**Agricultural quadcopter for spreading and spraying, 20 kg class**

**Who and why**
- For a maker that sells through farm dealers to growers and spraying contractors.
- They spread seed and fertiliser where a tractor can't go, and spray the same fields later.
- 2,000 a year. A middle-priced product: cost matters, but a crash costs more.

**Work**
- Carries 20 kg, in at least 25 litres of room for granules.
- Spreads grains of 0.5 to 6 mm over a swath of at least 7 m, at up to 7 m/s with a full load. The flow must not stop by bridging.
- Sprays drops whose size can be set in flight. Our separate tank unit delivers liquid at 2 bar through two 8 mm hoses.
- One person changes between dry and liquid units in 10 minutes with hand tools.
- Shows the pilot the load left, within 1 kg.
- Follows the ground, senses obstacles and shows the view ahead.

**Flight**
- Uses our battery: 14 cells, 51.8 V, 20 Ah, 8 kg, body 180 x 100 x 290 mm.
- Rated flight power 5,760 W at 54 V.
- At least 7 minutes' hover with a full load, using 80 percent of the battery.
- Thrust at least 1.7 times the full take-off weight.

**Size and handling**
- At most 40 kg with battery and no load.
- Rotors sweep at most 2.7 x 2.7 m.
- Packs without tools into 1.1 x 1.0 m of floor, 0.8 m high, for a pickup.
- Nothing that holds a rotor in place may release by one mistaken movement.
- May touch down on one side first, fully loaded.

**Surroundings and service**
- Dust, damp fertiliser, rain and daily hosing; 0 to 40 °C.
- A dealer changes a motor or its electronics without soldering.

**Design reasoning**

**What the air and the battery ask**

I budget 31.5 kg with the battery, so 51.5 kg at take-off. Each rotor then holds 51.5 x 9.81 / 4 = 126 N in hover. I size the structure for 250 N, the full thrust of one rotor.

Eighty percent of the battery is 51.8 x 20 x 0.8 = 829 Wh. A 1092 mm propeller sweeps 0.937 m², so its ideal hover power is 126^1.5 / √(2 x 1.2 x 0.937), about 945 W. With two thirds overall efficiency that is about 1440 W a rotor, and the battery lasts 829 / 5760 h, or 8.6 minutes. A 762 mm propeller would fold smaller, but ideal power rises as diameter falls: 6.0 minutes, which fails. So the propeller is large, and everything else arranges itself round it.

**Four long arms that must pass each other**

The hubs stand 1138 mm apart fore and aft, which leaves 46 mm between the blade tips. Each arm reaches 546 mm from its hinge. Folded downward, it would strike the ground, because the hinges are only 390 to 480 mm up. Folded sideways on upright pins, front and rear arms would want the same space along the frame.

I lean the hinge pins 18 degrees in the frame. Folded, the front arm climbs over the rear one, and their tubes' axes lie 476 x sin 18° = 147 mm apart. On a level frame the open rotors would then differ by 209 mm in height. Raking the frame 11 degrees toward the nose brings them within 9 mm. The arms are left 4 degrees off level, which costs almost no lift.

This symmetry also pays in tooling. A front corner node turned over is the rear node of the same side, so 8,000 nodes a year need only two forging shapes. They are 6061, milled at spigots and fork.

**Frame and arm sections**

The beams are 30 x 60 x 2 box in 6061-T6, sawn and drilled. One rotor's thrust acts 502 mm outside its node, so the rear beam bends with 125 N m: about 28 MPa at its holes. Beams slide on the nodes' spigots with 0.25 mm a side for epoxy, and screws back up the glue.

The arms are bought carbon fibre tubes, 45 x 41. At the socket's end the lever is 440 mm: 250 x 0.44 = 110 N m, over 2780 mm³, gives 40 MPa. The socket is die-cast A380, machined where pin, heel and tube fit. At full thrust the stress in the hinge pins is about nine tenths of soft stainless steel's yield, so they are 17-4PH, aged to H1025, which yields at over four times the stress.

**Holding an arm open**

A hook lever draws the arm's heel against two rubber pads, which act as its spring. The catch pin drops behind a 0.5 mm hump, and a sprung plunger then locks the lever. Pulling the plunger alone releases nothing, and the lever can't move until it is pulled. A threaded collar on the tube would be simpler, but has no second lock.

**Rotor drive**

A direct outrunner with a 96 x 20 stator avoids gears in the dust. It is rated at 6.2 N m, with 15 at peak. Hover needs an estimated 5.2 N m; torque follows thrust, so 250 N needs 5.2 x 250 / 126 = 10.3 N m. At 35 kg, which the parts and wires may reach, hover takes 1440 x (55 / 51.5)^1.5, about 1590 W a motor, a tenth more than a 1440 W motor bears. Mine is rated a further tenth higher, at 1750 W, to cover a little more weight and the estimated efficiency. That takes 5.2 x (1750 / 1440)^(2/3) = 5.9 of its 6.2 N m. Two sealed 6902 bearings carry the shaft. The lower one locates it, and the upper slides on a wave spring.

The blades are moulded PA6-GF30 and swing on bolts to fold. Each weighs about 0.14 kg and pulls with some 3.8 kN at 3300 rpm, so the ring round its bolt sleeve stays solid. Whether damp nylon bears that for the blade's life has to be tried on a spin rig.

**A hopper through the frame**

Hung wholly under the frame, the hopper would have about 260 mm of height above the spreader. Even with a flat floor, from which grain won't run, 25 litres would then need 310 mm square. A sloping floor makes it wider still, and it could only be filled through the frame. Mine stands up through the frame and funnels down to a 112 mm neck. It is rotomoulded HDPE, since a closed hollow shape of this size needs no core that way.

Three load cells carry it, with stops against overload. Its studs drop into open slots, and two plungers lock it. The spreader's guard is 360 mm wide and the frame only 270 mm clear inside, so the spreader comes off first, by four M5 screws. The hopper then lifts out upward. The battery drops in behind it, between flared guides, onto a floating blade socket.

**Moving grain and liquid**

A 230 mm disc at 1150 rpm gives 13.8 m/s at its rim. It needs 0.5 N m, and the agitator's slip clutch adds at most 1.5 / 19 = 0.08. The 80 W motor at 2300 rpm gives 0.33 N m, doubled by the belt to 0.66.

A stainless gate opens two ports by turning 70 degrees. At its 6 N m peak the pinion carries 6 x 28 / 80 = 2.1 N m, against the servo's 2.5. The turn takes 200 of the servo's 270 degrees.

For liquid, fixed nozzles tie drop size to pressure. I put a spinning disc under each rear motor instead, where speed sets the drops. Each needs 0.06 N m at 15,000 rpm, 94 W of its motor's 100. That torque is estimated: if full flow takes more, the motor must grow.

**Standing on the ground**

Each side is one 22 x 1.5 mm tube, bent into both legs and an arched runner, so only four rubber feet touch. With all 505 N on one side, the front knee sees 253 N at about 95 mm: 52 MPa in 6061-T6, which leaves more than fourfold for the shock.

**Current, cables and sensors**

Near empty, an arm draws 1440 / 46 = 31 A. Four arms and the hub make about 130 A, which the 64 mm² copper busbars carry at 2 A/mm². Leads run along the beams, cross the hinges with slack, and pass inside the tubes. Motor phases and supply plug into the controller's underside. The rear tubes also carry the liquid hoses, which meet the tank unit's at couplings on the rear beam. Radars, camera, receiver and positioning module are bought.

**Tooling, assembly and service**

At 2,000 aircraft a year, arm parts run to 8,000, which pays for moulds and die-casting dies. Draft, even walls and coved corners follow from that. Flat brackets are laser-cut and bent.

The frame is bonded first, then legs, arms, load cells and tail. Hopper and spreader follow, then atomizers and nose. Cables and hoses are drawn through open tubes before the slit bungs go in; motors and controllers close the arms, and propellers come last.

**Check against the brief**

- Payload 20 kg: calculated, even at 35 kg empty, with 1590 W of each motor's 1750; to be flown. Room: about 30 litres against 25, an estimate to be measured.
- Swath, flow without bridging, drop size: to be tested.
- Liquid at 2 bar from two 8 mm hoses: couplings fitted; flow and tightness to be tested.
- 7 m/s full: to be tested. The blades' flapping strength suggests a limit near 10 m/s.
- Changeover in 10 minutes: to be timed. It takes eight screws, two plugs, two plungers and a strip of tape: the hopper's level sensor hangs on the spreader's cable, which is taped to the hopper, so its four screws come out too.
- Load left within 1 kg: to be tested after calibration.
- Ground, obstacle and forward sensing: fitted; performance to be tested.
- Battery: its 180 x 100 x 290 mm body fits; the runners, head and contacts are my assumption, and must be matched to the buyer's drawing. Rated power: missed at the 35 kg that the parts and wires may reach, where a full hover takes about 6360 W. Only at the 31.5 kg budget is it calculated at 4 x 1440 = 5760 W, with no margin. It has to be measured.
- Hover: 8.6 minutes calculated, to be flown.
- Thrust: 1000 / 505 = 1.98 times weight calculated, to be tested. It takes 5760 x 1.98^1.5 = 16 kW, about 300 A at 54 V and 350 A near empty, and the battery's socket is rated for 200, so it can only be a short burst. The flight module must read the current that the battery reports, and bring it back to 200 A before the contacts overheat or the battery's fuse or protection cuts all four rotors; how long each bears it sets the length of the burst, and has to be tested. Holding 1.7 times weight takes 5760 x 1.7^1.5 / 46 = 278 A near empty, or 306 A at 35 kg, and 5.2 x 1.7 = 8.8 N m from motors rated for 6.2, so beyond a burst it is missed: socket, battery, motors and controllers must be rated for that, unless the buyer says that a burst will do.
- Mass, at most 40 kg: met at the 31.5 kg budgeted, and at 35 kg.
- Swept size: met, about 2.41 x 2.23 m of 2.7 x 2.7.
- Packed: met, about 0.94 x 0.80 x 0.69 m of 1.1 x 1.0 x 0.8, without tools.
- Two movements to release an arm: met only while the plunger is in. It has a rest position, and if it is left there, the lever alone frees the arm. It must become one without, and the open lever must hold its pin back.
- One-sided touchdown: met for static weight in the tube; leg sockets and drop to be tested.
- Dust, damp fertiliser, rain, hosing, 0 to 40 °C: to be tested.
- Change without solder: met, by plugs and screws at motor and controller.
- Cost: not costed; parts and tooling must be priced before release.

The weak spots are mine. The parts and wires may add up to about 35 kg; hover would then fall to about 7.8 minutes and take about 6360 W. A measured hover must confirm that the motors' rating is enough; whether flight power may rise past 5760 W is a question for the buyer. Protection of the arms' leads is missed: they share the battery's fuse, which must pass 350 A, so a shorted lead could burn. Each arm needs its own fuse at the busbar. It must bear the 87 A of full thrust near empty with a margin, since blowing in flight would crash the aircraft, and still blow before the lead burns; both have to be tested. The transport clips hold only about 10 N at the motor, so a buckled strap comes in the box, to go round the folded arms on the road. The spreader clears the ground by 43 mm, too little for stubble, so the box also holds a stiff landing board of 1.1 x 1.0 m, with pegs against the rotors' wash. It leaves only some 0.23 m round the feet, so landing on it in wind has to be tried. Strap and board aren't drawn yet.

Still open, and holding up its release:
- The arm fuses, the arms' plungers without rest position, the strap and the landing board, which the model that follows doesn't have yet.
- The length of the bursts, the measured hover, the blades' spin test, the cost and the buyer's word on flight power, thrust and battery fittings.

design.py (build123d, millimetres) builds the pieces and their assembly, and ends with product, the parts list, where each made piece names the folder of its shop programs. Its other words: bodies: what moves as one, the first standing still; joins: how the copies of a body hold; joints: a tree, each at 0 in the pose drawn; stops: copies that meet at the end of a range; couples: gears, screws, belts and cables; followers: pushed along until they touch; cables: drawn only; order: each copy with the way it comes from, and how far; show: about six seconds of the product at work; limbs: a latch, tab or flap that bends as part of its piece; carries: the load of its use; yearly: how many are made in a year; spec: the ratings, loads, sizes and flows of such a product; drives: what moves each axis; tools: tool points with their payload; balances: it walks, flies, swims or balances; harnesses: wires and cables with their ends, holds and runs, cut to length. Part 1 of 6:

FILE: design.py
"""Agricultural quadcopter of the 20 kg class, with its granule hopper and spreader fitted. The nose points to -y."""
import functools
import math
from collections import defaultdict, namedtuple
from contextlib import contextmanager

from build123d import *


X, Y, Z = Vector(1, 0, 0), Vector(0, 1, 0), Vector(0, 0, 1)
BOTH = (1, -1)
PITCH = {3: 0.5, 4: 0.7, 5: 0.8, 6: 1, 8: 1.25}  # ISO 261 coarse threads
CLEAR = {3: 3.4, 4: 4.5, 5: 5.5, 6: 6.6}  # ISO 273 clearance holes
PILOT_SMALL, PILOT, PILOT_LARGE = 1.8, 2.3, 2.8  # for 2.2, 2.9 and 3.5 thread-forming screws
BOSS, BOSS_LARGE, COVE, SMALL_COVE = 6.4, 8, 1.2, 0.8  # screw bosses and inside corners of mouldings
BEARING_FIT, PIN_PRESS = 0.005, 0.03  # ground k5 seats on shafts; holes of dowel pins are reamed under size
DRAFT, RIB_DRAFT, CAST_DRAFT, FORGE_DRAFT, SHUT_OFF = 1, 0.6, 1.5, 3, 3
BLACK, WHITE, ANODISED, COATED = "#17181a plastic", "#eef0f2 plastic", "#1b1c1e paint", "#1d1e20 paint"

# An outline is a Round or a list of corners (u, v) or (u, v, radius).
Round = namedtuple("Round", "d u v", defaults=(0, 0))
Bore = namedtuple("Bore", "at along d depth kind", defaults=("drill",))  # drill, ream, sink, tap, blind tap


def sin(degrees):
    return math.sin(math.radians(degrees))


def cos(degrees):
    return math.cos(math.radians(degrees))


def tan(degrees):
    return math.tan(math.radians(degrees))


def polar(radius, degrees):
    return radius * cos(degrees), radius * sin(degrees)


def four(u, v):
    return [(u, v), (-u, v), (-u, -v), (u, -v)]


def spot(place, x=0, y=0, z=0):
    return (place * Pos(x, y, z)).position


def heading(place, x=0, y=0, z=0):
    return (spot(place, x, y, z) - place.position).normalized()


def pointing(at, way):
    return Location(Plane(at, z_dir=way))


def opposite(place):
    """The place on the other side of the aircraft, for a piece that is symmetric about its own XY plane."""
    plane, flip = Plane(place), lambda v: Vector(-v.X, v.Y, v.Z)
    return Location(Plane(flip(plane.origin), flip(plane.x_dir), -flip(plane.z_dir)))


# ---------------------------------------------------------------- centre frame
FRAME_Z, FRAME_RAKE = 436, 11  # the frame rises toward the nose
FRAME = Pos(0, 0, FRAME_Z) * Rot(-FRAME_RAKE, 0, 0)
BEAM_W, BEAM_H, BEAM_WALL, BEAM_R = 30, 60, 2, 2.5
NODE_X, NODE_Y, NODE_LEG = 150, 250, 40
NODE_HALF = 16.6  # half width at the forging's parting line
SPIGOT_L, SPIGOT_PLAY, SPIGOT_LEAD, PRONG_T = 44, 0.25, 1, 10  # epoxy fills the play, whatever size the extrusion comes
SPIGOT_W, SPIGOT_H = BEAM_W - 2 * BEAM_WALL - 2 * SPIGOT_PLAY, BEAM_H - 2 * BEAM_WALL - 2 * SPIGOT_PLAY
SPIGOT_SCREWS = (NODE_LEG + 14, NODE_LEG + 35)
NODE_SCREWS = [(0, 28), (-29, 0)]  # leg socket below, antenna post above
LONG_SLEEVE, SHORT_SLEEVE = (5.3, 8, BEAM_H - BEAM_WALL), (4.3, 6, BEAM_W - BEAM_WALL)  # keep through bolts from crushing the beams
NODE_POCKET, NODE_POCKET_DEPTH, LUG_POCKET_DEPTH = [(11, -8, 3), (11, 11, 3), (-8, 11, 3)], 10, 3  # one on each side of a diagonal rib
LUG_POCKETS = [[(-14, -54, 4), (-9, -30, 4), (-35, -30, 4)], [(-8.5, -26, 4), (-6, -14, 4), (-22, -2, 4), (-44, -20, 4), (-38.5, -26, 4)]]

# ---------------------------------------------------------------- arm hinge and buckle
HINGE_OUT, HINGE_BACK, HINGE_LEAN, ARM_SWEEP = 72, 12, 18, 35
FOLD = 90 + ARM_SWEEP
HINGE = Pos(HINGE_OUT, HINGE_BACK, 0) * Rot(HINGE_LEAN, 0, 0) * Rot(0, 0, -ARM_SWEEP)  # in the node; x runs out along the arm
LUG_TOP, LUG_R, FORK_GAP, FORK_FLOOR = 36, 16, 55.2, -26
HEEL_PAD, HEEL_PAD_T, HEEL_SQUEEZE, HEEL_PADS = (16, 20), 4, 0.5, [(-48.5, s * 17) for s in BOTH]  # the buckle's spring, about 520 N when shut
HEEL_X = FORK_FLOOR + HEEL_PAD_T - HEEL_SQUEEZE
FORK_RELIEF, FORK_RELIEF_Y = 4.5, 2  # room for the folded socket
PIN_D, PIN_PLAY, PIN_HEAD_D, PIN_HEAD_H, PIN_FLATS, PIN_THREAD, PIN_THREAD_L = 10, 0.03, 18, 4.5, 16, 8, 13
PIN_L = 2 * LUG_TOP - 0.2
BUSH_D, BUSH_L, BUSH_FLANGE_D, BUSH_FLANGE_T = 12, 6, 18, 1  # ISO 3547 flanged bush 10 x 12 x 7
CATCH_PIN, CATCH_PIN_D, CATCH_PIN_L = (-12, -67), 6, 70
LEVER_PIVOT, LEVER_PIN_D, LEVER_PIN_L, LEVER_T, LEVER_OPEN = (16, -68), 5, 24, 8, 30
LEVER_LOCK_X = 50
LEVER_HOLES = [Bore((0, 0, LEVER_T / 2), -Z, LEVER_PIN_D + 0.1, LEVER_T + 3, "ream"), Bore((LEVER_LOCK_X, 0, LEVER_T / 2), -Z, CLEAR[4], LEVER_T + 3)]
HOOK_FACE = CATCH_PIN[0] - LEVER_PIVOT[0] - CATCH_PIN_D / 2
HOOK_THROAT = CATCH_PIN[1] - LEVER_PIVOT[1] + CATCH_PIN_D / 2
HOOK_HUMP = 0.5  # the pin climbs the hook's ramp against the heel pads, and drops into the pocket behind this hump
OVERDRAW = -math.degrees(HOOK_HUMP / -CATCH_PIN[1])  # the arm's turn into the pads while the hump passes
LEVER_OUTLINE = [(-40, -9, 2), (HOOK_FACE + 0.2, -9), (HOOK_FACE + HOOK_HUMP, -2.6), (HOOK_FACE, 0.2), (HOOK_FACE, HOOK_THROAT, 2.5), (-20, HOOK_THROAT, 4), (-9, -6.2, 6),
                 (70, -6.2, 20), (95, 0, 20), (121, 0, 10), (130, -4, 2), (133, 1, 2), (123, 6, 12), (6, 6, 2), (3.5, 17), (-5, 17, 2), (-10, 12, 4), (-40, 12, 8)]
NODE_CABLE_D, NODE_CABLE_Y, NODE_CABLE_WAY = 22, -26, Vector(*polar(1, 160))
NODE_CABLE = spot(HINGE, FORK_FLOOR, NODE_CABLE_Y)
NODE_HOLES = [
    Bore(NODE_CABLE - NODE_CABLE_WAY * 5, NODE_CABLE_WAY, NODE_CABLE_D, 76),
    Bore(spot(HINGE, 0, 0, LUG_TOP), heading(HINGE, z=-1), PIN_D, 2 * LUG_TOP + 3, "ream"),
    Bore(spot(HINGE, *CATCH_PIN, LUG_TOP), heading(HINGE, z=-1), CATCH_PIN_D - PIN_PRESS, 2 * LUG_TOP + 3, "ream"),
    *[Bore((x, y, s * BEAM_H / 2), Z * -s, 6, 13, "blind tap") for x, y in NODE_SCREWS for s in BOTH],
    *[Bore((x, y, s * SPIGOT_H / 2), Z * -s, 6, PRONG_T + 2, "tap") for along in SPIGOT_SCREWS for x, y in ((0, along), (-along, 0)) for s in BOTH]]

TUBE_D, TUBE_WALL, TUBE_OFFSET, GLUE_GAP = 45, 2, -30, 0.1
SOCKET_D, SOCKET_PARTING, SOCKET_END, BULKHEAD_T, BULKHEAD_BORE, SOCKET_DRAFT = 50, 32, 106, 4.5, 39, 0.8
SOCKET_ROOT, SPINE_T = (56, 61), 4  # the sleeve is an ellipse where it leaves the knuckle; a spine carries its taper up to the fork's height
EAR_TOP, EAR_T, EAR_R, HEEL_Y, HEEL_W, SHIELD_X, SHIELD_Y = 26.5, 6.5, 13, -57, 16, -6, 13.8
CHEEK_Y, CHEEK_GAP, CHEEK_T, CHEEK_FROM, CHEEK_TO, CHEEK_RUN = -75, 9, 7.5, 8, 74, 26  # the lever lies between two cheeks
LOCK_SCREW_X, LOCK_PAD_Z, LOCK_PAD_W = 78, 29.2, 10
PLUNGER_THREAD, PLUNGER_THREAD_L, PLUNGER_PIN_D, PLUNGER_STROKE = 6, 4, 4, 7  # sprung index plungers lock buckles and hopper
BUCKLE_LOCKS = [pointing((LEVER_PIVOT[0] + LEVER_LOCK_X, LEVER_PIVOT[1], s * (CHEEK_GAP / 2 + CHEEK_T - 0.4)), Z * s) for s in BOTH]
LOCK_SEATS = [Pos(SOCKET_PARTING, TUBE_OFFSET, 0) * Rot(turn, 0, 0) * Pos(0, 0, LOCK_PAD_Z) * Rot(0, SOCKET_DRAFT, 0) * Pos(LOCK_SCREW_X - SOCKET_PARTING, 0, 0)
              for turn in (0, 180)]
SOCKET_HOLES = [
    Bore((0, 0, EAR_TOP), -Z, BUSH_D, 2 * EAR_TOP + 4, "ream"),
    Bore((*LEVER_PIVOT, CHEEK_GAP / 2 + CHEEK_T), -Z, LEVER_PIN_D - PIN_PRESS, LEVER_PIN_L + 4, "ream"),
    *[Bore(seat.position, heading(seat, z=-1), PLUNGER_THREAD, CHEEK_T + 2, "tap") for seat in BUCKLE_LOCKS],
    *[Bore(seat.position, heading(seat, z=-1), 4, 8, "tap") for seat in LOCK_SEATS]]

CLIP_ALONG, CLIP_W, CLIP_T, CLIP_GRIP, CLIP_FOOT, CLIP_FOOT_T, CLIP_SCREWS = 130, 26, 4.5, 2, 52, 3.5, (-21, -8)
CLIP_REACH = HINGE_OUT - TUBE_OFFSET - BEAM_W / 2
CLIP_RISE = CLIP_ALONG * tan(HINGE_LEAN)
CLIP_Y = NODE_Y - HINGE_BACK - CLIP_ALONG / cos(HINGE_LEAN)
CLIP_HOLES = [Bore((0, v, 0), X, CLEAR[4], CLIP_FOOT_T + 2) for v in CLIP_SCREWS]
CLIP_SEATS = [Rot(turn, 0, 0) * Pos(BEAM_W / 2, -CLIP_Y, 0) * Rot(90 + HINGE_LEAN, 0, 0) for turn in (0, 180)]  # on the long beam
TIE_MOUNT, TIE_MOUNT_H, TIE_SCREW, TIE_X, TIES_BELOW, TIE_ABOVE = (14, 24, 2), 5, 11, NODE_X - 3, (156, 68, -36, -140), -150
TIE_SEATS = {y: Pos(0, y, 0) * Rot(0, turn, 0) * Rot(0, 0, 180 * (y > 0)) * Pos(0, 0, BEAM_H / 2) for y, turn in ((TIE_ABOVE, 0), *[(y, 180) for y in TIES_BELOW])}

# ---------------------------------------------------------------- landing gear
SKID_D, SKID_WALL, SKID_BEND_R, LEG_IN, LEG_SPLAY = 22, 1.5, 45, 3, 8
LEG_SLEEVE_D, LEG_FLANGE_T, LEG_PLAY, LEG_PAD = 30, 5, 0.2, 15.4
LEG_EAR_R, LEG_EAR_PAST, LEG_RIB_T, LEG_RIB_H = 12, 4, 4, 12
Leg = namedtuple("Leg", "lean top length bolts")  # lean: in the node, z up the leg; then how far down lie the tube's end, the socket's end and the bolts
FRONT_RAKE, REAR_RAKE = 15, 24
FRONT_SOCKET, REAR_SOCKET = (Leg(Pos(-LEG_IN, 0, -BEAM_H / 2) * Rot(0, -LEG_SPLAY, 0) * Rot(-rake, 0, 0), *sizes) for rake, *sizes in ((FRONT_RAKE, 8, 52, [40]), (REAR_RAKE, 88, 140, [128, 104])))
SHANK_D, SHANK_L, SHANK_CORE = 38, 90, Round(31.4, -0.8)  # the wide upper step of a rear socket
BRACE_Y, BRACE_T, BRACE_ROWS = -12, 5.4, [(0, 36), (-56, 33), (5 - SHANK_L, 22)]  # height and reach from the leg's axis
FRONT_LEG = FRAME * Pos(NODE_X, -NODE_Y, 0) * FRONT_SOCKET.lean
REAR_LEG = FRAME * Pos(NODE_X, NODE_Y, 0) * REAR_SOCKET.lean * Rot(2 * REAR_RAKE, 0, 0)
SKID_Z, ARCH_RISE, KNEE_RISE, REAR_KINK = 18, 102, 120, 156
SKID_RUNNER = [(-366, 0), (-268, 0), (-174, ARCH_RISE), (120, ARCH_RISE), (238, 0), (372, 0)]
SKID_NORMAL = heading(FRONT_LEG, x=1)
SKID = Location(Plane(((FRONT_LEG.position - Z * SKID_Z).dot(SKID_NORMAL) / SKID_NORMAL.X, 0, SKID_Z), Z.cross(SKID_NORMAL), SKID_NORMAL))
SKID_ENDS = [SKID.inverse() * leg for leg in (FRONT_LEG, REAR_LEG)]
KNEE = spot(SKID_ENDS[0], z=(KNEE_RISE - SKID_ENDS[0].position.Y) / heading(SKID_ENDS[0], z=1).Y)
SKID_PATH = [spot(SKID_ENDS[0], z=-FRONT_SOCKET.top), KNEE, *map(Vector, SKID_RUNNER), spot(SKID_ENDS[1], z=-REAR_KINK), spot(SKID_ENDS[1], z=-REAR_SOCKET.top)]
SKID_HOLES = [Bore(spot(end, SKID_D / 2, 0, -bolt), -Z, 5.1, SKID_D + 2) for end, leg in zip(SKID_ENDS, (FRONT_SOCKET, REAR_SOCKET)) for bolt in leg.bolts]
FEET, FOOT_L, FOOT_WALL, FOOT_EAR_Z, FOOT_EAR_T, FOOT_SLIT = (-310, 278), 42, 3, 17, 4, 1.5
TREAD_GROOVES, TREAD_PITCH, TREAD_D = 6, 6, 2.4
CROSSBAR_RISE, CROSSBAR_GAP = 64, 14
RAMP = heading(SKID, *(SKID_PATH[4] - SKID_PATH[3]))  # the front slope of the arch carries the crossbar
TEE = Location(Plane(spot(SKID, *(SKID_PATH[3] + (SKID_PATH[4] - SKID_PATH[3]) * (CROSSBAR_RISE / ARCH_RISE))), X, X.cross(RAMP)))
TEE_SKEW = RAMP.get_angle(X) - 90
CROSSBAR = Pos(0, TEE.position.Y, TEE.position.Z)
CROSSBAR_L = 2 * round(TEE.position.X - CROSSBAR_GAP)
TEE_WALL, TEE_L, TEE_BRANCH, TEE_GAP, TEE_WEB, TEE_SCREWS = 3, 56, 46, 1, 4, [(-22, 19), (-18, -19)]

# ---------------------------------------------------------------- arm end: origin on the tube's axis under the motor, x outward
ARM_L, TUBE_PAST = 546, 12
TUBE_L = ARM_L + TUBE_PAST - SOCKET_PARTING
BUNG_X, BUNG_L, BUNG_CABLE, BUNG_PIPE, BUNG_HOSE = (SOCKET_PARTING + 5 - ARM_L, -35), 10, Round(10.6, 0, -2.5), Round(8, -6, -13.5), Round(14, 0, 11.8)
BASE_L, BASE_W, BASE_TOP, BASE_BOTTOM, BASE_DECK_T, BASE_RING_D, BASE_MOUTH_D = 70, 55, 38, -37, 4.5, 50, 44
BASE_DECK = [(35, -27.5), (35, 27.5), (24, 40, 8), (-24, 40, 8), (-35, 27.5), (-35, -27.5), (-24, -40, 8), (24, -40, 8)]
BASE_CELLS = [(-32, -19), (-16.5, -3.5), (-1, 10), (12.5, 23)]
BASE_CORES = [Round(d, *at) for d, y, z in ((6.4, 21.6, 14.5), (7, 20, 23), (2.6, 23.9, 8), (2.6, 24, 28)) for at in four(y, z)] + [Round(3.4, s * y, z) for y, z in ((16, 33.6), (15.6, 28), (13.6, 21), (23.4, 33.6), (23.4, -33.6)) for s in BOTH]
CHANNEL_W, CHANNEL_FLOOR, COVER_T, COVER_PLAY = 24, 24.5, 1.3, 0.2
MOTOR_SCREWS, LIMITER, LIMITER_FLANGE = four(18, 33), (5.3, 7), (10, 1)  # steel sleeves carry the screws' preload past the nylon
BASE_COLLAR_L, BASE_PANEL, BASE_PANEL_Y = 10, (44, 13, 3, 0, -19), 26.4
BASE_KEY_X, BASE_KEY_Y, BASE_KEY_D = -18, 27.2, 4  # two blind rivets key the base to the tube
BASE_KEY = Round(BASE_KEY_D + 0.1, BASE_KEY_X)
MOUNT_SCREWS = [(x, s * 22.5) for x in (-22, 20) for s in BOTH]
CAP_SCREWS, CAP_L, CAP_WALL, CAP_W, DOME_D, DOME_H = [(s * 20, z) for s in BOTH for z in (30, -30)], 21, 2, 53, 32, 8
CAP_NOTCH_W, CAP_NOTCH_L = 22, 17
LAMP_BOARD, LAMP_BOARD_Z, LAMP_SCREWS, BOARD_T = (45, 22), 11.5, [(19, 0), (-19, 0)], 1.6

ESC_X, ESC_L, ESC_W, ESC_R, ESC_WALL = -119, 118, 60, 5, 2
ESC_SCREWS, ESC_BOARD, ESC_BOARD_SCREWS, ESC_BOARD_Z = four(54, 25.2), (98, 52), four(45, 22), 3.6
ESC_ROOF, ESC_HUMP, ESC_TOP, FIN_COUNT, FIN_PITCH, FIN_T, FIN_FROM = 12.6, (-42.5, 2.5), 22, 9, 5.4, 2.4, 6  # the roof stays closed over the blind threads
PHASE_X, PHASE_ROWS, SUPPLY_X, SIGNAL_X, SIGNAL_Y = 25, {"U": 17, "V": 0, "W": -17}, -7, -44, 9
ESC_PORTS = {  # name: reference, kind, x, y, angle of the plug's boot
    "plus": ("J1", "Bullet", SUPPLY_X, 17, -16), "minus": ("J7", "Bullet", SUPPLY_X, -17, 16), "signal": ("J2", "Signal", SIGNAL_X, SIGNAL_Y, -8), "outlet": ("J6", "Outlet", SIGNAL_X, -SIGNAL_Y, 8),
    **{phase: (f"J{k}", "Bullet", PHASE_X, y, 0) for k, (phase, y) in enumerate(PHASE_ROWS.items(), 3)}}
BULLET_D, BULLET_TAIL_D, PORT_D, PORT_MOUTH_Z, PLUG_D, PLUG_BOOT_L, PLUG_BOOT_Z = 5.5, 3.6, 7, -4, 10, 12, -4.5
GAP_PAD, GAP_PAD_T, SWITCH_H, SOLDER_T = (31, 40), 0.8, 2.3, 0.05  # a 1 mm pad, squeezed between the bridge and the case
PEDESTAL_Z = ESC_BOARD_Z + BOARD_T + SOLDER_T + SWITCH_H + GAP_PAD_T
STATUS_X, STATUS_LENS, ESC_LABEL = -49.5, (11, 34, 7), (28, 30, 2)
ESC_CASE_HOLES = [Bore((x, y, ESC_BOARD_Z + BOARD_T), Z, 3, 4.3, "blind tap") for x, y in ESC_BOARD_SCREWS]
STRAP_SCREWS, STRAP_TOP, STRAP_T, STRAP_GAP, STRAP_L, STRAP_EAR_H = four(25, 34), 17.5, 3, 1, 64, 9
STRAP_WINDOW = [(u, v - 3, 7) for u, v in four(7.5, 11)]

# Outrunner, from the face of the motor base upward.
CARRIER_D, CARRIER_T, CARRIER_HUB_D, CARRIER_H, CARRIER_BOSS_H = 100, 3.5, 36, 31, 7
MOTOR_BEARING = (15, 28, 7, 19.2)  # 6902, C3: bore, outside, width, inner ring's outside
MOTOR_BEARING_Z, MOTOR_BEARING_SEATS = (5, CARRIER_H - MOTOR_BEARING[2]), (MOTOR_BEARING[1] - 0.01, MOTOR_BEARING[1] + 0.01)
PRELOAD_SPRING = (23, 27.6, 1)  # the lower bearing locates the rotor; the upper one slides on this wave spring
STATOR_D, STATOR_Z, STATOR_H, STATOR_SLOTS, WINDING_H = 96, 11, 20, 24, 2.5
BOOT_X, BOOT_Z = (-49, -40), (-7.7, -0.5)  # the flat boot of the three leads lies across the cable cover
MOTOR_D, YOKE_BORE, YOKE_Z, MAGNET_BORE, MAGNETS = 104, 100, 6, 97, 28
BELL_Z, BELL_T, BELL_SPIGOT, BELL_BOSS_D, BELL_TOP, VANES, VANE_H, BELL_VENTS = 36, 2.5, 3, 38, 47, 18, 3.5, 6
FAN_D, FAN_T, FAN_Z = 110, 1, BELL_Z + BELL_T + VANE_H
FAN_SCREWS = [polar(44, 30 + 60 * k) for k in range(6)]
SHAFT_COLLAR_D, SHAFT_COLLAR_T, SHAFT_PILOT_D, SHAFT_PILOT_L, SHAFT_PRESS, SHAFT_END = 19, 2, 10, 8, 0.04, 5.2
MOTOR_SHAFT_SEATS = [(MOTOR_BEARING[0] + BEARING_FIT, SHAFT_END + 0.5, CARRIER_H), (MOTOR_BEARING[0] + SHAFT_PRESS, CARRIER_H + 1, BELL_TOP - SHAFT_COLLAR_T)]  # diameter, from, to
MOTOR_SHAFT_UPPER = [(SHAFT_PILOT_D / 2 - 0.8, BELL_TOP + SHAFT_PILOT_L), (SHAFT_PILOT_D / 2, BELL_TOP + SHAFT_PILOT_L - 0.8), (SHAFT_PILOT_D / 2, BELL_TOP - 0.3), (SHAFT_COLLAR_D / 2, BELL_TOP - 0.3)]
MOTOR_SHAFT_HOLE = Bore((0, 0, SHAFT_END), Z, 5, 11, "blind tap")
RETAINER, BEARING_SPACER = (5.3, 18, 1.6), (15.1, 19, MOTOR_BEARING_Z[1] - MOTOR_BEARING_Z[0] - MOTOR_BEARING[2])  # the inner rings are clamped as one stack
HOLDER_SCREWS, HOLDER_T, SPACER, SPACER_H = four(9, 11), 4, (31, 40), 12
CARRIER_HOLES = [Bore((x, y, 0), Z, 5, CARRIER_BOSS_H + 2, "tap") for x, y in MOTOR_SCREWS]
BELL_HOLES = [*[Bore((x, y, BELL_TOP), -Z, 4, 13, "tap") for x, y in HOLDER_SCREWS], *[Bore((x, y, FAN_Z), -Z, 3, 7.5, "tap") for x, y in FAN_SCREWS]]

# Folding propeller, 43 x 14 inch.
PROP_D, BLADE_BOLT_R, ROOT_D, ROOT_T, SLEEVE_D, SHIM = 1092, 34, 34, 10, 10, (10.2, 28, 1)
ROOT_POCKET = [(9.5, -3.1), (14, -5), (14, 5), (9.5, 3.1)]  # the ring inside the pockets carries the blade's pull round the sleeve
ROOT_SLOT, ROOT_SLOT_DEPTH, ROOT_SLOTS, ROOT_SLOTS_ARC = [(8.6, -1), (15.2, -2.3), (15.2, 2.3), (8.6, 1)], 2.2, 6, 112  # over the shank, twice as many spokes lead its bending into the ring
BLADE_FOLD, STOW_FOLD, STOW_TURN = 93, 90, 18
SLEEVE_L = SPACER_H - 0.2  # shorter than root and washers, so that the lock nut sets the friction
BLADE_Z = BELL_TOP + HOLDER_T + SPACER_H / 2
BLADE_L = PROP_D / 2 - BLADE_BOLT_R
BLADE_ROWS = [  # from the bolt, leading edge, trailing edge, pitch angle, thickness, rise, and near the root the weight of the shank's section
    (6, 15.5, -15.5, 0, 4.8, 0, 1), (22, 18, -18, 1, 6, 0, 1), (45, 22, -28, 10, 6, 1, 0.7), (80, 26, -44, 17, 5.8, 2), (130, 28, -52, 17, 5.4, 3), (200, 26, -48, 13.5, 4.8, 4),
    (280, 22, -41, 10.5, 4.2, 6), (360, 17, -34, 8.5, 3.5, 9), (430, 12, -28, 7, 2.9, 12), (485, 5, -23, 6.5, 2.3, 15), (BLADE_L, -6, -20, 6, 1.6, 17)]
AIRFOIL = [(0, 0), (0.03, 0.36), (0.1, 0.74), (0.3, 1), (0.55, 0.84), (0.8, 0.45), (0.92, 0.19), (1, 0)]  # along the chord, share of the thickness
BLADE_SHANK = [0, 0.56, 0.92, 1, 0.98, 0.94, 0.72, 0]  # the shank's shares: it is flat and full, to bear the blade's flapping
CAMBER, TRAILING_LAND = 0.03, 0.7

# ---------------------------------------------------------------- atomizer: origin at its pivot
PIVOT_DROP, TILT_RANGE, DRUM_D, DRUM_W, FORK_T, MOUNT_T = 35, 20, 48, 26, 3.6, 3.5
TILT_LUG, FORK_HOLE = (4, 30), Bore((0, -DRUM_W / 2 - FORK_T, 0), Y, 6.2, DRUM_W + 2 * FORK_T + 3)
TILT_STOP, TILT_STOP_Z = TILT_LUG[0] * cos(TILT_RANGE) + TILT_LUG[1] * sin(TILT_RANGE), 23
TILT_WINDOW = (2 * TILT_STOP, DRUM_W + 0.6, 0.5)
STALK_D, STALK_WALL, STALK_FLARE, STALK_L, BARREL_D, BARREL_L = 34, 2.4, 88, 112, 48, 44
STALK_SCREWS, STALK_CABLE = [(9, -40), (9, -81)], (-6, 7)
BARREL_VENTS, BARREL_SEAM = 18, 15
NECK_FLATS, NECK_L, NECK_COLLAR_D, NECK_COLLAR_T = 27, 2.4, 36, 3
FEED_Z = -STALK_L - BARREL_L
FEED_H, FEED_WELL_D, FEED_SCREWS, NIPPLE_D, NIPPLE_BORE, NIPPLE_END, NIPPLE_DROP = 16, 18, [(0, 16), (0, -16)], 8, 5, 36, 7
SPINNER_D, SPINNER_Z, SPINNER_T, SPINNER_RIBS, SPINDLE_D, SPINDLE_FLAT = 70, -180, 2, 24, 5, 2
PIPE_X, PIPE_END, BARB_L, COUPLING_X, COUPLING_Z, COUPLING_SCREW = (-44, 43), -50, 12, 98, 12, -18
HOSE_D, HOSE_X, VALVE_D, VALVE_Z, VALVE_L = 12, 54, 17, -82, 32

# ---------------------------------------------------------------- hopper, on three load cells
HOPPER_Y, NECK_Y, HOPPER_R, HOPPER_WALL, SEAT_Y = -40, -10, 10, 3, 52
CELL_L, CELL_W, CELL_H, CELL_SCREWS, SEAT_T, SEAT_L, SEAT_REACH, SEAT_DROP = 80, 20, 22, (20, 34), 4, 60, 30, 28
HOPPER_PLAY, SEAT_FLOAT, OVERLOAD_GAP = 1.4, 2, 0.5  # room on each side for the rotomoulding's 1 %
CELL_SEATS = [Pos(NODE_X, SEAT_Y, BEAM_H / 2) * Rot(0, 0, 90), Pos(-NODE_X, SEAT_Y, BEAM_H / 2) * Rot(0, 0, -90), Pos(0, -NODE_Y, BEAM_H / 2)]  # y points at the hopper
CELLS = [seat * Rot(0, 0, turn) * Pos(-sum(CELL_SCREWS) / 2, 0, 0) for seat, turn in zip(CELL_SEATS, (0, 180, 0))]
SEAT_SCREWS, SEAT_NUTS, SEAT_NUT_DROP = [x - sum(CELL_SCREWS) / 2 for x in CELL_SCREWS], (-10, 10), 16
SEAT_LEG, SEAT_LOCK_X, STUD_D, STUD_L = SEAT_REACH - SEAT_FLOAT - SEAT_T, 23, 8, 8  # the hopper's studs drop into open slots
SHOULDER = BEAM_H / 2 + CELL_H + SEAT_T + HOPPER_R
WAIST_X, WAIST_Y = NODE_X - SEAT_REACH - HOPPER_R, SEAT_REACH + HOPPER_R - NODE_Y
HOPPER_BODIES = [  # centres of the corners: belly, funnel, neck block, sensor boss
    [*[tuple(spot(FRAME, x, y, SHOULDER)) for x, y in ((120, WAIST_Y - 2), (160, -165), (160, 45), (125, 78))], (171, -140, 548), (171, 50, 512), (169, -135, 598), (169, 48, 598),
     (125, -186, 600), (128, 88, 600), (132, -132, 644), (132, 52, 644), (108, -147, 644), (108, 68, 644)],
    [*[tuple(spot(FRAME, x, y, z)) for x, y in ((WAIST_X, -160), (62, WAIST_Y)) for z in (80, -20)], (WAIST_X, 56, 510), (100, 87, 510), (WAIST_X, 86, 500), (WAIST_X, 86, 440),
     (WAIST_X, -125, 296), (62, -168, 305), (WAIST_X, 50, 296), (70, 84, 300), (53, -86, 195), (44, -94, 195), (53, 66, 195), (44, 74, 195)],
    [(x, NECK_Y + s * (y + flare), z) for x, y in ((56, 44), (44, 56)) for s in BOTH for z, flare in ((163, 0), (188, 30), (215, 30))],
    [(24, -120, 182), (24, -121, 226), (27, -80, 179), (27, -80, 229)]]
MOUTH, MOUTH_TOP, MOUTH_LIP, NECK_OUTSIDE, NECK_TOP, NECK_BOTTOM = (274, 218, 29), 686.6, 12, 112, 153, 122
RIVET_NUT, NECK_NUT, LOCK_BUSH = (4, 6, 9, 10), (5, 7, 10.5, 13), (5, 9, 12, 12)  # thread, body, bulge, length; the flush head is left off
NECK_SCREW_Z, NECK_SCREW_R, NECK_SCREW_ANGLES, NECK_NUT_HEAD = 137, 62, range(-160, 66, 75), (10, HOPPER_PLAY - 0.1)
SEAT_LOCKS = [FRAME * seat * pointing((s * SEAT_LOCK_X, SEAT_LEG, CELL_H + SEAT_T - SEAT_NUT_DROP), -Y) for seat, s in zip(CELL_SEATS, BOTH)]
COLLAR_SCREWS = [Rot(0, 0, a) * pointing((NECK_SCREW_R, 0, NECK_SCREW_Z), X) for a in NECK_SCREW_ANGLES]
NECK_NUTS = [Pos(0, NECK_Y, 0) * seat * Pos(0, 0, NECK_OUTSIDE / 2 - NECK_SCREW_R) for seat in COLLAR_SCREWS]
LOCK_BUSHES = [seat * Pos(0, 0, -SEAT_FLOAT - PLUNGER_THREAD_L) for seat in SEAT_LOCKS]
LEVEL_SENSOR, LEVEL_SIZE, LEVEL_T, LEVEL_SCREWS = Pos(0, -130.5, 204) * Rot(91.3, 0, 0), 44, 4, four(17, 17)
HOPPER_NUTS = [FRAME * seat * pointing((x, SEAT_REACH, CELL_H + SEAT_T - SEAT_NUT_DROP + lift), -Y)  # the front studs carry; at the sides the hopper's shoulders do
               for seat, lift in zip(CELL_SEATS, (1, 1, 0)) for x in SEAT_NUTS]
LID = Pos(0, HOPPER_Y, 654)
RIM_H, RIM_T, RIM_WINDOWS, RIM_WINDOW, RIM_WINDOW_Z = 13, 3, (-88, -42, 42, 88), (32, 7), 6.5
RIM_SCREWS = [pointing((x, y, RIM_WINDOW_Z), X * x) for x, y in four(MOUTH[0] / 2 + HOPPER_PLAY + RIM_T, 60)]
RIVET_NUTS = HOPPER_NUTS + [LID * seat * Pos(0, 0, -RIM_T - HOPPER_PLAY) for seat in RIM_SCREWS] + [LEVEL_SENSOR * Pos(*at) for at in LEVEL_SCREWS]
HOPPER_HOLES = [Bore(nut.position, heading(nut, z=-1), size[1], HOPPER_WALL + 4) for nuts, size in ((RIVET_NUTS, RIVET_NUT), (NECK_NUTS, NECK_NUT), (LOCK_BUSHES, LOCK_BUSH)) for nut in nuts]

LID_SIZE, LID_FROM, LID_TOP, LID_WALL, LID_GROOVES, LID_GROOVE, LID_OPEN, GASKET_T = (292, 236, 38), 14, 38, 2.5, (-58, 58), (44, 164, 7), 213.9, 4  # open, it lies on the battery
GASKET_INSETS = (5, 9)
LID_HINGE, LID_HINGE_X, LID_LUG_T, LID_PIN_D, LID_PIN_L = (126, 18), 80, 4, 3, 12
LATCH_PIVOT, LATCH_W, LATCH_KNUCKLE_W, LATCH_LIP_Z, LATCH_OPEN, LATCH_PIN_L = (-124, 6), 58, 30, 23, 70, 40
LATCH_HOLE = Bore((0, 0, LATCH_KNUCKLE_W / 2), -Z, LID_PIN_D + 0.3, LATCH_KNUCKLE_W + 2)

# ---------------------------------------------------------------- battery bay
BATTERY_Y, BATTERY, BATTERY_BOTTOM, BATTERY_HEAD, BATTERY_HEAD_Z = 160, (180, 100, 290), 235, (110, 102), 462
GUIDE_Z, GUIDE_H, GUIDE_T, RUNNER_W, RUNNER_T, GUIDE_SCREWS = 404, 84, 3, 30, 8, four(27, 8)
GUIDES = [Pos(0, BATTERY_Y, GUIDE_Z) * Rot(0, 0, turn) * Pos(NODE_X - BEAM_W / 2, 0, 0) for turn in (0, 180)]
RUNNER_PLAY, RUNNER_TAPER, GUIDE_FLARE = 0.25, 5, 2  # taper and flare catch a battery that comes 5 mm aside
GUIDE_TOP, BOLT_SCREWS, BOLT_FLANGE_T, BOLT_STROKE = Pos(0, 0, GUIDE_H / 2 + 0.5) * Rot(0, -RIB_DRAFT, 0), [(-19, s * 12.7) for s in BOTH], 2, 7  # the guide's walls keep the latch's nuts from turning
GUIDE_REACH = NODE_X - BEAM_W / 2 - BATTERY[0] / 2
SHELF_T, SHELF_W, SHELF_FLAT, SHELF_L, SHELF_R, SHELF_BOLTS = 3, 116, 17, 44, 4, (-40, 40)
SHELF = FRAME * Pos(0, NODE_Y, BEAM_H / 2)
SHELF_TOP = Pos(0, SHELF_FLAT, SHELF_T + SHELF_R) * Rot(FRAME_RAKE, 0, 0) * Pos(0, 0, -SHELF_R)
SOCKET_AT, SOCKET_SCREWS, TAB_X, TAB, TAB_SCREW_DROP = 22, (-47, 47), 20, (16, 6), 15
BLADES_X, GUIDE_PINS_X = range(-25, 26, 10), (-33, 33)
BATTERY_SOCKET = SHELF * SHELF_TOP * Pos(0, SOCKET_AT, 0)
BUS_T, BUS_W, BUS_R, BUS_Y, INSULATORS_X = 4, 16, 4, 332, (-22, 4)
FUSE_HOLDER, FUSE_AT = (28, 12, 18), (72, 285)  # in the hub's feed, under the tail cover
Busbar = namedtuple("Busbar", "x z half studs hub")
PLUS_BAR, MINUS_BAR = Busbar(TAB_X, -44, 64, (-56, -38, 38, 56), TAB_X), Busbar(-TAB_X, -72, 108, (-100, -84, 84, 100), 68)

# ---------------------------------------------------------------- nose and tail, in the frame's own axes
SHELL_R, SHELL_WALL, END_FACE, NOTCH_Y, NOTCH_Z = 6, 2, NODE_Y + BEAM_W / 2, 306, 62
NOSE_SEAM, NOSE_FLOOR, NOSE_WALL_TOP, NOSE_R, GUSSET_X = -44, -88, 17, 4, 97
NOSE_SPINE = [(70, -398, -62), (68, -393.2, 16), (56, -372, 59), (46, -320, 108), (56, -250, 114), (78, -322, 72), (90, -251, 84), (80, -240, 80), (94, -235, -62)]  # sunken panel, forehead and hump
NOSE_CHEEK = [(48, -394, -62), (78, -407, -62), (172, -338, -62), (172, -237, -62), (48, -244, -62),  # skirt
              (45.6, -390.8, 10), (75, -403, 28), (169, -334, 28), (169, -240, 28),  # brow
              (48, -366, 55), (68, -374, 57), (162, -317, 57), (166, -242, 76), (66, -322, 79), (70, -250, 96)]  # shoulder
NOSE_TRAY = [(77.6, -406.4, -34), (171.6, -337.4, -34), (171.6, -305, -34), (107, -269, -34),  # rim
             (76.7, -405.5, -79), (123.9, -371.2, -69), (171.3, -337.1, -49), (171.3, -309, -47),  # chin
             (62, -366, -84), (122, -336, -84), (126, -300, -84), (102, -269, -84)]  # floor
CHIN_POINT = [(53, -394, -77), (74, -401, -76), (98, -370, -75), (62, -364, -102), (54, -348, -80), (80, -348, -80)]
PANEL_Y, PANEL_W, PANEL_FLANK, PANEL_LEAN = -400.9, 110, (30, 13), 3.5  # at the seam
TAIL_SEAM, TAIL_FLOOR = 36, -22
FUSE = FRAME * Pos(*FUSE_AT, TAIL_FLOOR + SHELL_WALL)
TAIL_COVER = [[(92, 373, 27), (166, 332, 27), (166, 230, 27), (90, 370, 62), (164, 329, 84), (80, 352, 98), (76, 328, 114), (140, 300, 108), (140, 233, 108), (164, 232, 84), (76, 233.5, 114)]]
TAIL_TRAY = [(92, 374, 57), (167, 333, 57), (167, 306, 57), (106, 271, 57), (92, 372, 33), (165.5, 331.5, 33), (165.5, 307, 33), (105, 271, 33),
             (70, 350, -16), (124, 340, -16), (130, 304, -16), (103, 271, -16)]
SKIRT_SCREWS_Y, SKIRT_SCREW_RISE = (314, 327), 8
NOSE_SCREWS = [Pos(s * 175.14, -y - 3, NOSE_SEAM + SKIRT_SCREW_RISE) * Rot(0, s * 88, 0) for y in SKIRT_SCREWS_Y for s in BOTH]
TAIL_SCREWS = [Pos(s * 171.42, y, TAIL_SEAM + SKIRT_SCREW_RISE) * Rot(0, s * 88, 0) for y in SKIRT_SCREWS_Y for s in BOTH]
NOSE_BOLTS, TAIL_BOLTS = four(86, 9), [(s * 70, 12) for s in BOTH]
RECESS_W, RECESS_BACK, RECESS_TOP = 81, -349, -5
TURRET, TURRET_D, TURRET_TOP, ANTENNA_D, ANTENNA_H, POST_H = (136, -263), 29, 110, 22, 36, 36
GROMMET_HOLE, GROMMET_BORE = 24, 19
NOSE_GROMMETS, FLOOR_GROMMETS, BOX_GROMMETS = [(s * 80, -64) for s in BOTH], [(s * 34, -327) for s in BOTH], [(s * 88, -58) for s in BOTH]
BOX_OUTLINE, BOX_H, BOX_SCREWS = [(106, 266, 4), (124, 296, 8), (120, 345, 8), (-120, 345, 8), (-124, 296, 8), (-106, 266, 4)], 68, [(s * x, y) for s in BOTH for x, y in ((115.5, 289), (118, 330))]
NOSE_DRAIN, NOSE_DRAINS = (3, 16, 1.4), [(s * x, -280.5) for s in BOTH for x in (50, GUSSET_X + 4.5)]  # at the low rear edge, inside and outside the gussets
BOX_DRAINS, TAIL_DRAINS, COAMING_H = [(x, 338.5) for x in (-110, -66, -10, 10, 66, 110)], [(x, 348.5) for x in (-60, 0, 60)], 4  # at the low rear edges
BOX_RIBS = (308, 322)
TAIL_OPENING, SHELF_NOTCH_Z = (220, 297, 342), BEAM_H / 2 - 0.5
NOSE_NOTCH = [(-NOTCH_Y - 4, NOSE_SEAM - 1), (-150, NOSE_SEAM - 1), (-150, NOTCH_Z + 10), (-274, NOTCH_Z - 10, 10), (-NOTCH_Y, 24, 10)]  # clears the nodes
TAIL_NOTCH = [(150, TAIL_SEAM - 1), (NOTCH_Y, TAIL_SEAM - 1), (NOTCH_Y - 2, NOTCH_Z + 4, 8), (150, NOTCH_Z + 4)]

CAMERA_SEAT = Pos(0, RECESS_BACK, NOSE_FLOOR) * Rot(DRAFT, 0, 0)
CAMERA_AXIS, CAMERA_D, CAMERA_W, CAMERA_SCREWS, CAMERA_RANGE, BRACKET_T = (-30, 38), 40, 60, [(s * 28, 10) for s in BOTH], (-20, 70), 2
BRACKET_DROP, BRACKET_R, BRACKET_FOOT, RADAR_SCREWS, RADAR_SIZE, RADAR_DEPTH = 36, 2, 26, [(s * 11, 16) for s in BOTH], 54, 50
BRACKET_SOLE = Pos(0, BRACKET_R, -BRACKET_DROP) * Rot(FRAME_RAKE - DRAFT, 0, 0) * Pos(0, 0, -BRACKET_R - BRACKET_T)
HEADLAMP_AT, HEADLAMP_SCREWS, HEADLAMP_LENSES, LENS_D = (98, -304), (-11, 11), [(-9.5, 5), (9.5, 5), (0, -11)], 15
HEADLAMP_SPACER = (3.2, 9, 3)  # keeps the lamp's heat off the tray
HEADLAMP_FACE = Pos(0, 0, -26) * Rot(90 + FRAME_RAKE, 0, 0) * Pos(0, 0, 14)
SADDLE_L, SADDLE_SPAN, SADDLE_SCREWS, SADDLE_CAP = 46, (-21.5, 48), four(15, 17.5), (32, 19, 8, 0, 34)  # the cap houses the lead's strain relief
TERRAIN, SADDLE = CROSSBAR * Pos(-16, 0, 0), Rot(90, 0, 0)  # on the crossbar, right of the middle; the saddle's y is up, its z forward
TERRAIN_RADAR, TERRAIN_TILT = (64, 56, 36), Pos(-8, -14, -50) * Rot(-12, 12, 0)

# Hub: x across, y up, z forward from its back plate.
HUB_SPACER, HUB_PLATE_T, HUB_SIZE, HUB_H, HUB_SHROUD_H, HUB_DROP = 25, 3, (198, 82), 12, 2.5, 8
HUB_GASKET_T, HUB_POTTING_T, LAMP_SWITCH = 0.5, 2.5, (4, -6)  # a gasket lies on each face of the plate
MODULE_Z = -HUB_PLATE_T - 2 * HUB_GASKET_T
HUB = FRAME * Pos(0, -END_FACE - HUB_SPACER + MODULE_Z, -HUB_DROP) * Rot(90, 0, 0)
HUB_BOLTS = [(x, y + HUB_DROP) for x, y in four(104, 10)]
HUB_EAR_SCREWS = [(x, HUB_DROP) for x, _ in HUB_BOLTS[:2]]
HUB_BOARD, HUB_BOARD_Z, HUB_BOARD_SCREWS = (190, 75), 3, [(-66, 31), (66, 31), (-66, -3), (66, -3), (-22, -3), (22, -3)]
VOLTS, EMPTY_VOLTS, ROTOR_WATTS, ROTOR_TORQUE, ROTOR_KV = 54, 46, 1440, 6.2, 80
ROTOR_AMPS, BRIDGE_AMPS = round(ROTOR_WATTS / EMPTY_VOLTS), round(ROTOR_TORQUE * ROTOR_KV * math.pi / 30)
PHASE_AMPS = round(BRIDGE_AMPS * math.sqrt(2 / 3))
ARM_BUS, SENSOR_BUS, LAMP_PINS, ATOMIZER_PINS = ("GND", "CAN1_H", "CAN1_L"), ("GND", "CAN2_H", "CAN2_L"), ("+12V", "LAMP_N"), ("VSPRAY", "GND", "SPIN")
VIDEO, REAR_VIDEO = ("VIDEO_P", "VIDEO_N"), ("REAR_VIDEO_P", "REAR_VIDEO_N")
Socket = namedtuple("Socket", "ref kind x y nets")
HUB_SOCKETS = {  # sockets of one kind carry the same voltages on the same pins
    **{f"arm {n}": Socket(f"J{n}", f"Micro-Fit 1x{poles}", s * 84, y, (f"PWM{n}", *ARM_BUS)) for n, (s, y, poles) in enumerate(((1, 1, 4), (-1, 1, 4), (1, 24, 5), (-1, 24, 5)), 1)},
    **{name: Socket(ref, "Micro-Fit 2x2", x, -22, ("SENSOR_12V", *SENSOR_BUS)) for name, ref, x in (("battery", "J5", -84), ("radar", "J7", -46), ("terrain", "J8", -28), ("rear radar", "J9", -10))},
    "weight": Socket("J6", "Micro-Fit 2x6", -65, -22, [net for k in (1, 2, 3) for net in ("CELL_5V", "GND", f"CELL{k}_P", f"CELL{k}_N")]),
    "lamps": Socket("J10", "Mini-Fit 2x2", 9, -22, ("VLAMPS", "LAMPS_N") * 2),
    "camera": Socket("J11", "Micro-Fit 2x3", 28, -22, ("SENSOR_12V", "GND", *VIDEO, "TILT", "GND")),
    "rear camera": Socket("J12", "Micro-Fit 2x3", 46, -22, ("SENSOR_12V", "GND", *REAR_VIDEO, "TILT", "GND")),
    "payload": Socket("J13", "Micro-Fit 2x5", 65, -22, ("VDISC", "GND", "DISC", "PAYLOAD_ID", "GATE_12V", "GND", "GATE", "GATE_12V", "GND", "LEVEL")),
    "power": Socket("J14", "XT60", 84, -22, ("GND", "VBAT")),
    "test": Socket("J15", "Micro-Fit 1x3", -46, 14, ("GND", "TEST_TX", "TEST_RX")),
    "receiver": Socket("J16", "Micro-Fit 2x4", 46, 10, ("LINK_12V", "GND", *VIDEO, *REAR_VIDEO, "RADIO_TX", "RADIO_RX"))}
HUB_WINDOW, SPARE_SOCKETS = (14, 15, 1.5), ("rear radar", "rear camera", "test")
LONG_WINDOWS = {"Micro-Fit 1x4": 17, "Micro-Fit 1x5": 20, "Micro-Fit 2x4": 17.5, "Micro-Fit 2x5": 20.5, "Micro-Fit 2x6": 23.5, "XT60": 18}
MODULE_PINS = {
    "Weighing board": ("AUX_5V", "GND", *[f"CELL{k}_{pole}" for k in (1, 2, 3) for pole in "PN"], "DISC", "GATE", "VSENSE", "LEVEL", "LAMPS", "PAYLOAD_ID", *SENSOR_BUS[1:]),
    "Flight board": ("FLIGHT_5V", *ARM_BUS, "GNSS_TX", "GNSS_RX", "TEST_TX", "TEST_RX", "RADIO_TX", "RADIO_RX", "PWM1", "PWM2", "PWM3", "PWM4", *SENSOR_BUS[1:], "TILT", "GND", "AUX_5V", "GND"),
    "Power board": ("VFLIGHT", "VLINK", "VAUX", "VAUX", *["GND"] * 5, "VSENSE", "FLIGHT_5V", "AUX_5V", "LINK_12V", "GND", "SENSOR_12V", "GATE_12V")}
MODULES, MODULE_SIZE, MODULE_H, MODULE_SCREWS, MODULE_BOARD, MODULE_BOARD_SCREWS = (-63, 0, 63), (62, 78), 14, four(27, 35), (55, 60), [(-23, -26), (23, -26), (-23, 26), (23, 26)]
MODULE_BOARD_Z, MODULE_WINDOW, IMU_SIZE, IMU_AT = -10.2, (28, 7, 1), (24, 24, 5), (0, -14)
MODULE_VENT_D, VENT_MEMBRANE = 8, (14, 0.3)  # the sealed cases breathe, and the barometer reads the outside air
MODULE_HEADER_Y = dict(zip(MODULE_PINS, (18, 14, 22)))  # each module goes into its own place only
RECEIVER_AT, RECEIVER_SIZE = (72, -328), (44, 28, 14)
RTK_AT, RTK_SIZE, RTK_SCREWS = (0, 20), (56, 38, 16), four(32, 14)

# ---------------------------------------------------------------- spreader: origin on the floor under the hopper's neck
SPREADER = Pos(0, NECK_Y, 0)
DECK_Z, FLOOR_Z, GUARD_Z, SPREADER_WALL, COLLAR_TOP = 118, 115.3, 98, 2.6, 151
DRUM, SERVO_LOBE, FRONT_LOBES = (0, 0, 68), (-72, 49, 13), [(-41, -57, 12), (41, -57, 12)]
DECK_CIRCLES = [DRUM, (18, 112, 12), (-18, 112, 12), (-52, 62, 27), SERVO_LOBE, DRUM, *FRONT_LOBES]
HOOD_CIRCLES = [DRUM, (-45, 72, 13), SERVO_LOBE, DRUM, *FRONT_LOBES]
LUMP, LUMP_TOP, LUMP_SLOPE = (-118, -36, -12, 54, 16), 139, (-88, 14)  # over the servo's foot and lead; its roof falls off from this x, at this angle
DECK_BOLTS = [(41, 60), (-30, 97), (-104, 20), (-41, -57), (41, -57)]
DECK_PINS, DECK_PIN_D, DECK_PIN_PLAY, DECK_SLOT_L = [(-92, 36), (28, -61)], 4, 0.05, 5  # the body's pins locate the collar, and so the gate's mesh, by a hole and a slot
HOOD_TOP, HOOD_WALL, HOOD_EDGE = COLLAR_TOP - 0.4, 2, 4
HOOD_SCREWS = [(-24, 64, HOOD_TOP), (-76, 4, LUMP_TOP)]
HOOD_GROMMET, SMALL_GROMMET = Pos(-86, LUMP[2] + 0.12, 127.5) * Rot(90 - DRAFT, 0, 0), (5, 9, 1.5)  # bore, hole and lip
GUARD_BOSSES, GUARD_BOSS_R = 16, 164

GUARD_D, GUARD_RIM_Z, GUARD_LIP, GUARD_WALL = 360, 82, 8, 2  # the lip stays above the vanes, clear of the throw
DISC_D, DISC_Z, DISC_T, DISC_VANES, DISC_VANE_H, DISC_HUB = 230, 54, 2.6, 6, 14, (46, 62)
GEAR_MODULE, GATE_TEETH, PINION_TEETH, BACKLASH, GATE_T, GATE_TRAVEL, PORT_R = 1.5, 80, 28, 0.2, 2, 70, (24, 50)
SERVO_SIZE, SERVO_OFFSET, SERVO_SCREWS, SERVO_TAB_Z = (40, 20, 26), 10, four(24, 5), 131  # low-profile standard servo, holes on 48 x 10
SERVO_ANGLE = 130  # behind the hopper's neck
SERVO = Rot(0, 0, SERVO_ANGLE) * Pos(GEAR_MODULE * (GATE_TEETH + PINION_TEETH) / 2, 0, 0) * Rot(0, 0, 90)
PINION_AT = tuple(SERVO.position)[:2]
PINION_WELL, PINION_WELL_DEPTH = Round(GEAR_MODULE * (PINION_TEETH + 2) + 1, *PINION_AT), 0.6  # the pinion hangs on the servo, clear of the floor
GATE_LUG, GATE_OVERRUN, DAM_D = (-50, -42), 2, 45  # the lug's sides in degrees; the dam parts the gate's chamber from the belt's case
FELT_RING, FELT_SQUEEZE = (104.4, 114, 2), 0.3  # one wipes the gate, one lies under the hopper's neck
GATE_Z, HORN_D, HORN_T, HORN_SCREWS = FLOOR_Z, 20, 3.6, [(7, 0), (-7, 0)]  # round servo horn, M3 on a 14 mm circle
BELT_PITCH, PULLEY_TEETH, BELT_CENTRES, BELT_TAKE_UP, PULLEY_Z, BELT_W = 3, (32, 16), 95.7, 1, 99, 6  # HTD 264-3M
SPREADER_BEARING, BEARING_Z, BEARING_BOSS_D = (8, 16, 5, 10.6), (93, 113), 22  # 688
SPREADER_BEARING_SEAT, BORING_STOCK, END_FLOAT = SPREADER_BEARING[1] - 0.05, 0.5, 0.3
UPPER_SEAT_DEPTH = BEARING_Z[1] + SPREADER_BEARING[2] + END_FLOAT - FLOOR_Z + SPREADER_WALL
SHAFT_SHOULDER_D, SHAFT_TOP, SHAFT_FLAT, AGITATOR_T, AGITATOR = 10, 134, 3.2, 2, (22, 30, 20, 50)  # flat, arm, width, angle
REDUCER_D, REDUCER_Z, REDUCER_TOP, REDUCER_RATIO, REDUCER_SCREWS = 36, 120.5, 154, 19, four(10, 10)  # the agitator turns at 60 rpm
REDUCER_INPUT_Z, AGITATOR_Z, AGITATOR_SHAFT = (124, 138), 160, (10, 3.5)  # diameter and flat
SPREADER_MOTOR, SPREADER_MOTOR_SCREWS = (42, 42), four(11, 11)
SPREADER_SHAFT_HOLE = Bore((0, 0, DISC_HUB[0] + 0.2), Z, 4, 10, "blind tap")

# ---------------------------------------------------------------- holes of the beams


def through_both_walls(at, along, d, across):
    return Bore(Vector(at) - along * (across / 2), along, d, across + 2)


def sleeved(at, along, thread, sleeve):
    """The sleeve is pressed through the near wall and stands on the far one."""
    hole = through_both_walls(at, along, CLEAR[thread], sleeve[2] + BEAM_WALL)
    return [hole, hole._replace(d=sleeve[1], depth=BEAM_WALL + 3, kind="ream")]


def for_rivet_nut(at, along):
    return Bore(at, along, RIVET_NUT[1], BEAM_WALL + 3)


LONG_BEAM_HOLES = [
    *[through_both_walls((0, s * (NODE_Y - along), 0), -Z, CLEAR[6], BEAM_H) for along in SPIGOT_SCREWS for s in BOTH],
    *[hole for x in CELL_SCREWS for hole in sleeved((0, spot(CELLS[0], -x).Y, 0), Z, 5, LONG_SLEEVE)],
    *[for_rivet_nut(spot(seat, 0, v), -X) for seat in CLIP_SEATS for v in CLIP_SCREWS],
    *[for_rivet_nut(spot(seat, 0, TIE_SCREW) + X * (TIE_X - NODE_X), heading(seat, z=-1)) for seat in TIE_SEATS.values()],
    *[for_rivet_nut(spot(FRAME.inverse() * GUIDES[0], -NODE_X, *at), X) for at in GUIDE_SCREWS]]
CROSS_BEAM_HOLES = [through_both_walls((s * (NODE_X - along), 0, 0), -Z, CLEAR[6], BEAM_H) for along in SPIGOT_SCREWS for s in BOTH]
FRONT_BEAM_HOLES = [*CROSS_BEAM_HOLES, *[hole for x in CELL_SCREWS for hole in sleeved((spot(CELLS[2], -x).X, 0, 0), Z, 5, LONG_SLEEVE)],
                    *[for_rivet_nut((x, -BEAM_W / 2, z), Y) for x, z in NOSE_BOLTS], *[for_rivet_nut((x, -BEAM_W / 2, y - HUB_DROP), Y) for x, y in HUB_BOLTS]]
REAR_BEAM_HOLES = [*CROSS_BEAM_HOLES, *[hole for x in SHELF_BOLTS for hole in sleeved((x, 0, 0), -Z, 5, LONG_SLEEVE)],
                   *[hole for x, z in TAIL_BOLTS for hole in sleeved((x, 0, z), -Y, 4, SHORT_SLEEVE)],
                   *[for_rivet_nut((s * COUPLING_X, -BEAM_W / 2, COUPLING_Z + COUPLING_SCREW), Y) for s in BOTH]]

# ---------------------------------------------------------------- the four arms
Arm = namedtuple("Arm", "number side end node hinge tip roll spin blades")


def lay_arm(number, side, end, blades):
    """hinge: the socket's place, folding about its own z. tip: the motor base's place, rolled upright."""
    turn = Rot(90 + 90 * end, 0, 0)
    hinge = FRAME * Pos(NODE_X, end * NODE_Y, 0) * turn * HINGE
    hinge = hinge if side > 0 else opposite(hinge)
    out = heading(hinge, x=1)
    tip = Location(Plane(spot(hinge, ARM_L, TUBE_OFFSET), out, Z - out * out.Z))
    pin = heading(tip.inverse() * hinge, z=1)
    return Arm(number, side, end, FRAME * Pos(side * NODE_X, end * NODE_Y, 0) * turn, hinge, tip, -math.degrees(math.atan(pin.Y / pin.Z)), side * end, blades)


ARMS = [lay_arm(1, 1, -1, 114), lay_arm(2, -1, -1, 34), lay_arm(3, 1, 1, 41), lay_arm(4, -1, 1, 130)]

# ---------------------------------------------------------------- outlines and features

def span(u0, u1, v0, v1, r=0):
    (u0, u1), (v0, v1) = sorted((u0, u1)), sorted((v0, v1))
    return [(u0, v0, r), (u1, v0, r), (u1, v1, r), (u0, v1, r)]


def rect(w, h, r=0, u=0, v=0):
    return span(u - w / 2, u + w / 2, v - h / 2, v + h / 2, r)


def rounds(d, centres):
    return [Round(d, *centre) for centre in centres]


def symmetric(half):
    return [*half, *[(-c[0], *c[1:]) for c in reversed(half) if c[0]]]


def spun(corners, angle):
    return [(c[0] * cos(angle) - c[1] * sin(angle), c[0] * sin(angle) + c[1] * cos(angle), *c[2:]) for c in corners]


def wrap(*circles):
    """The outline of a band laid round circles (u, v, radius), anticlockwise."""
    normals = [math.degrees(math.atan2(b[1] - a[1], b[0] - a[0]) - math.acos((a[2] - b[2]) / math.dist(a[:2], b[:2])))
               for a, b in zip(circles, circles[1:] + circles[:1])]
    corners = []
    for k, (u, v, r) in enumerate(circles):
        turn = (normals[k] - normals[k - 1]) % 360
        count = math.ceil(turn / 130) if r else 1
        for i in range(count):
            du, dv = polar(r / cos(turn / count / 2), normals[k - 1] + turn * (i + 0.5) / count)
            corners.append((u + du, v + dv, r))
    return corners


def turns(corners):
    """Each corner's point, radius, way in, way out and angle, positive to the left."""
    points = [Vector(c[0], c[1]) for c in corners]
    for k, c in enumerate(corners):
        a, b = (points[k] - points[k - 1]).normalized(), (points[(k + 1) % len(points)] - points[k]).normalized()
        yield points[k], c[2] if len(c) > 2 else 0, a, b, math.degrees(math.atan2(a.cross(b).Z, a.dot(b)))
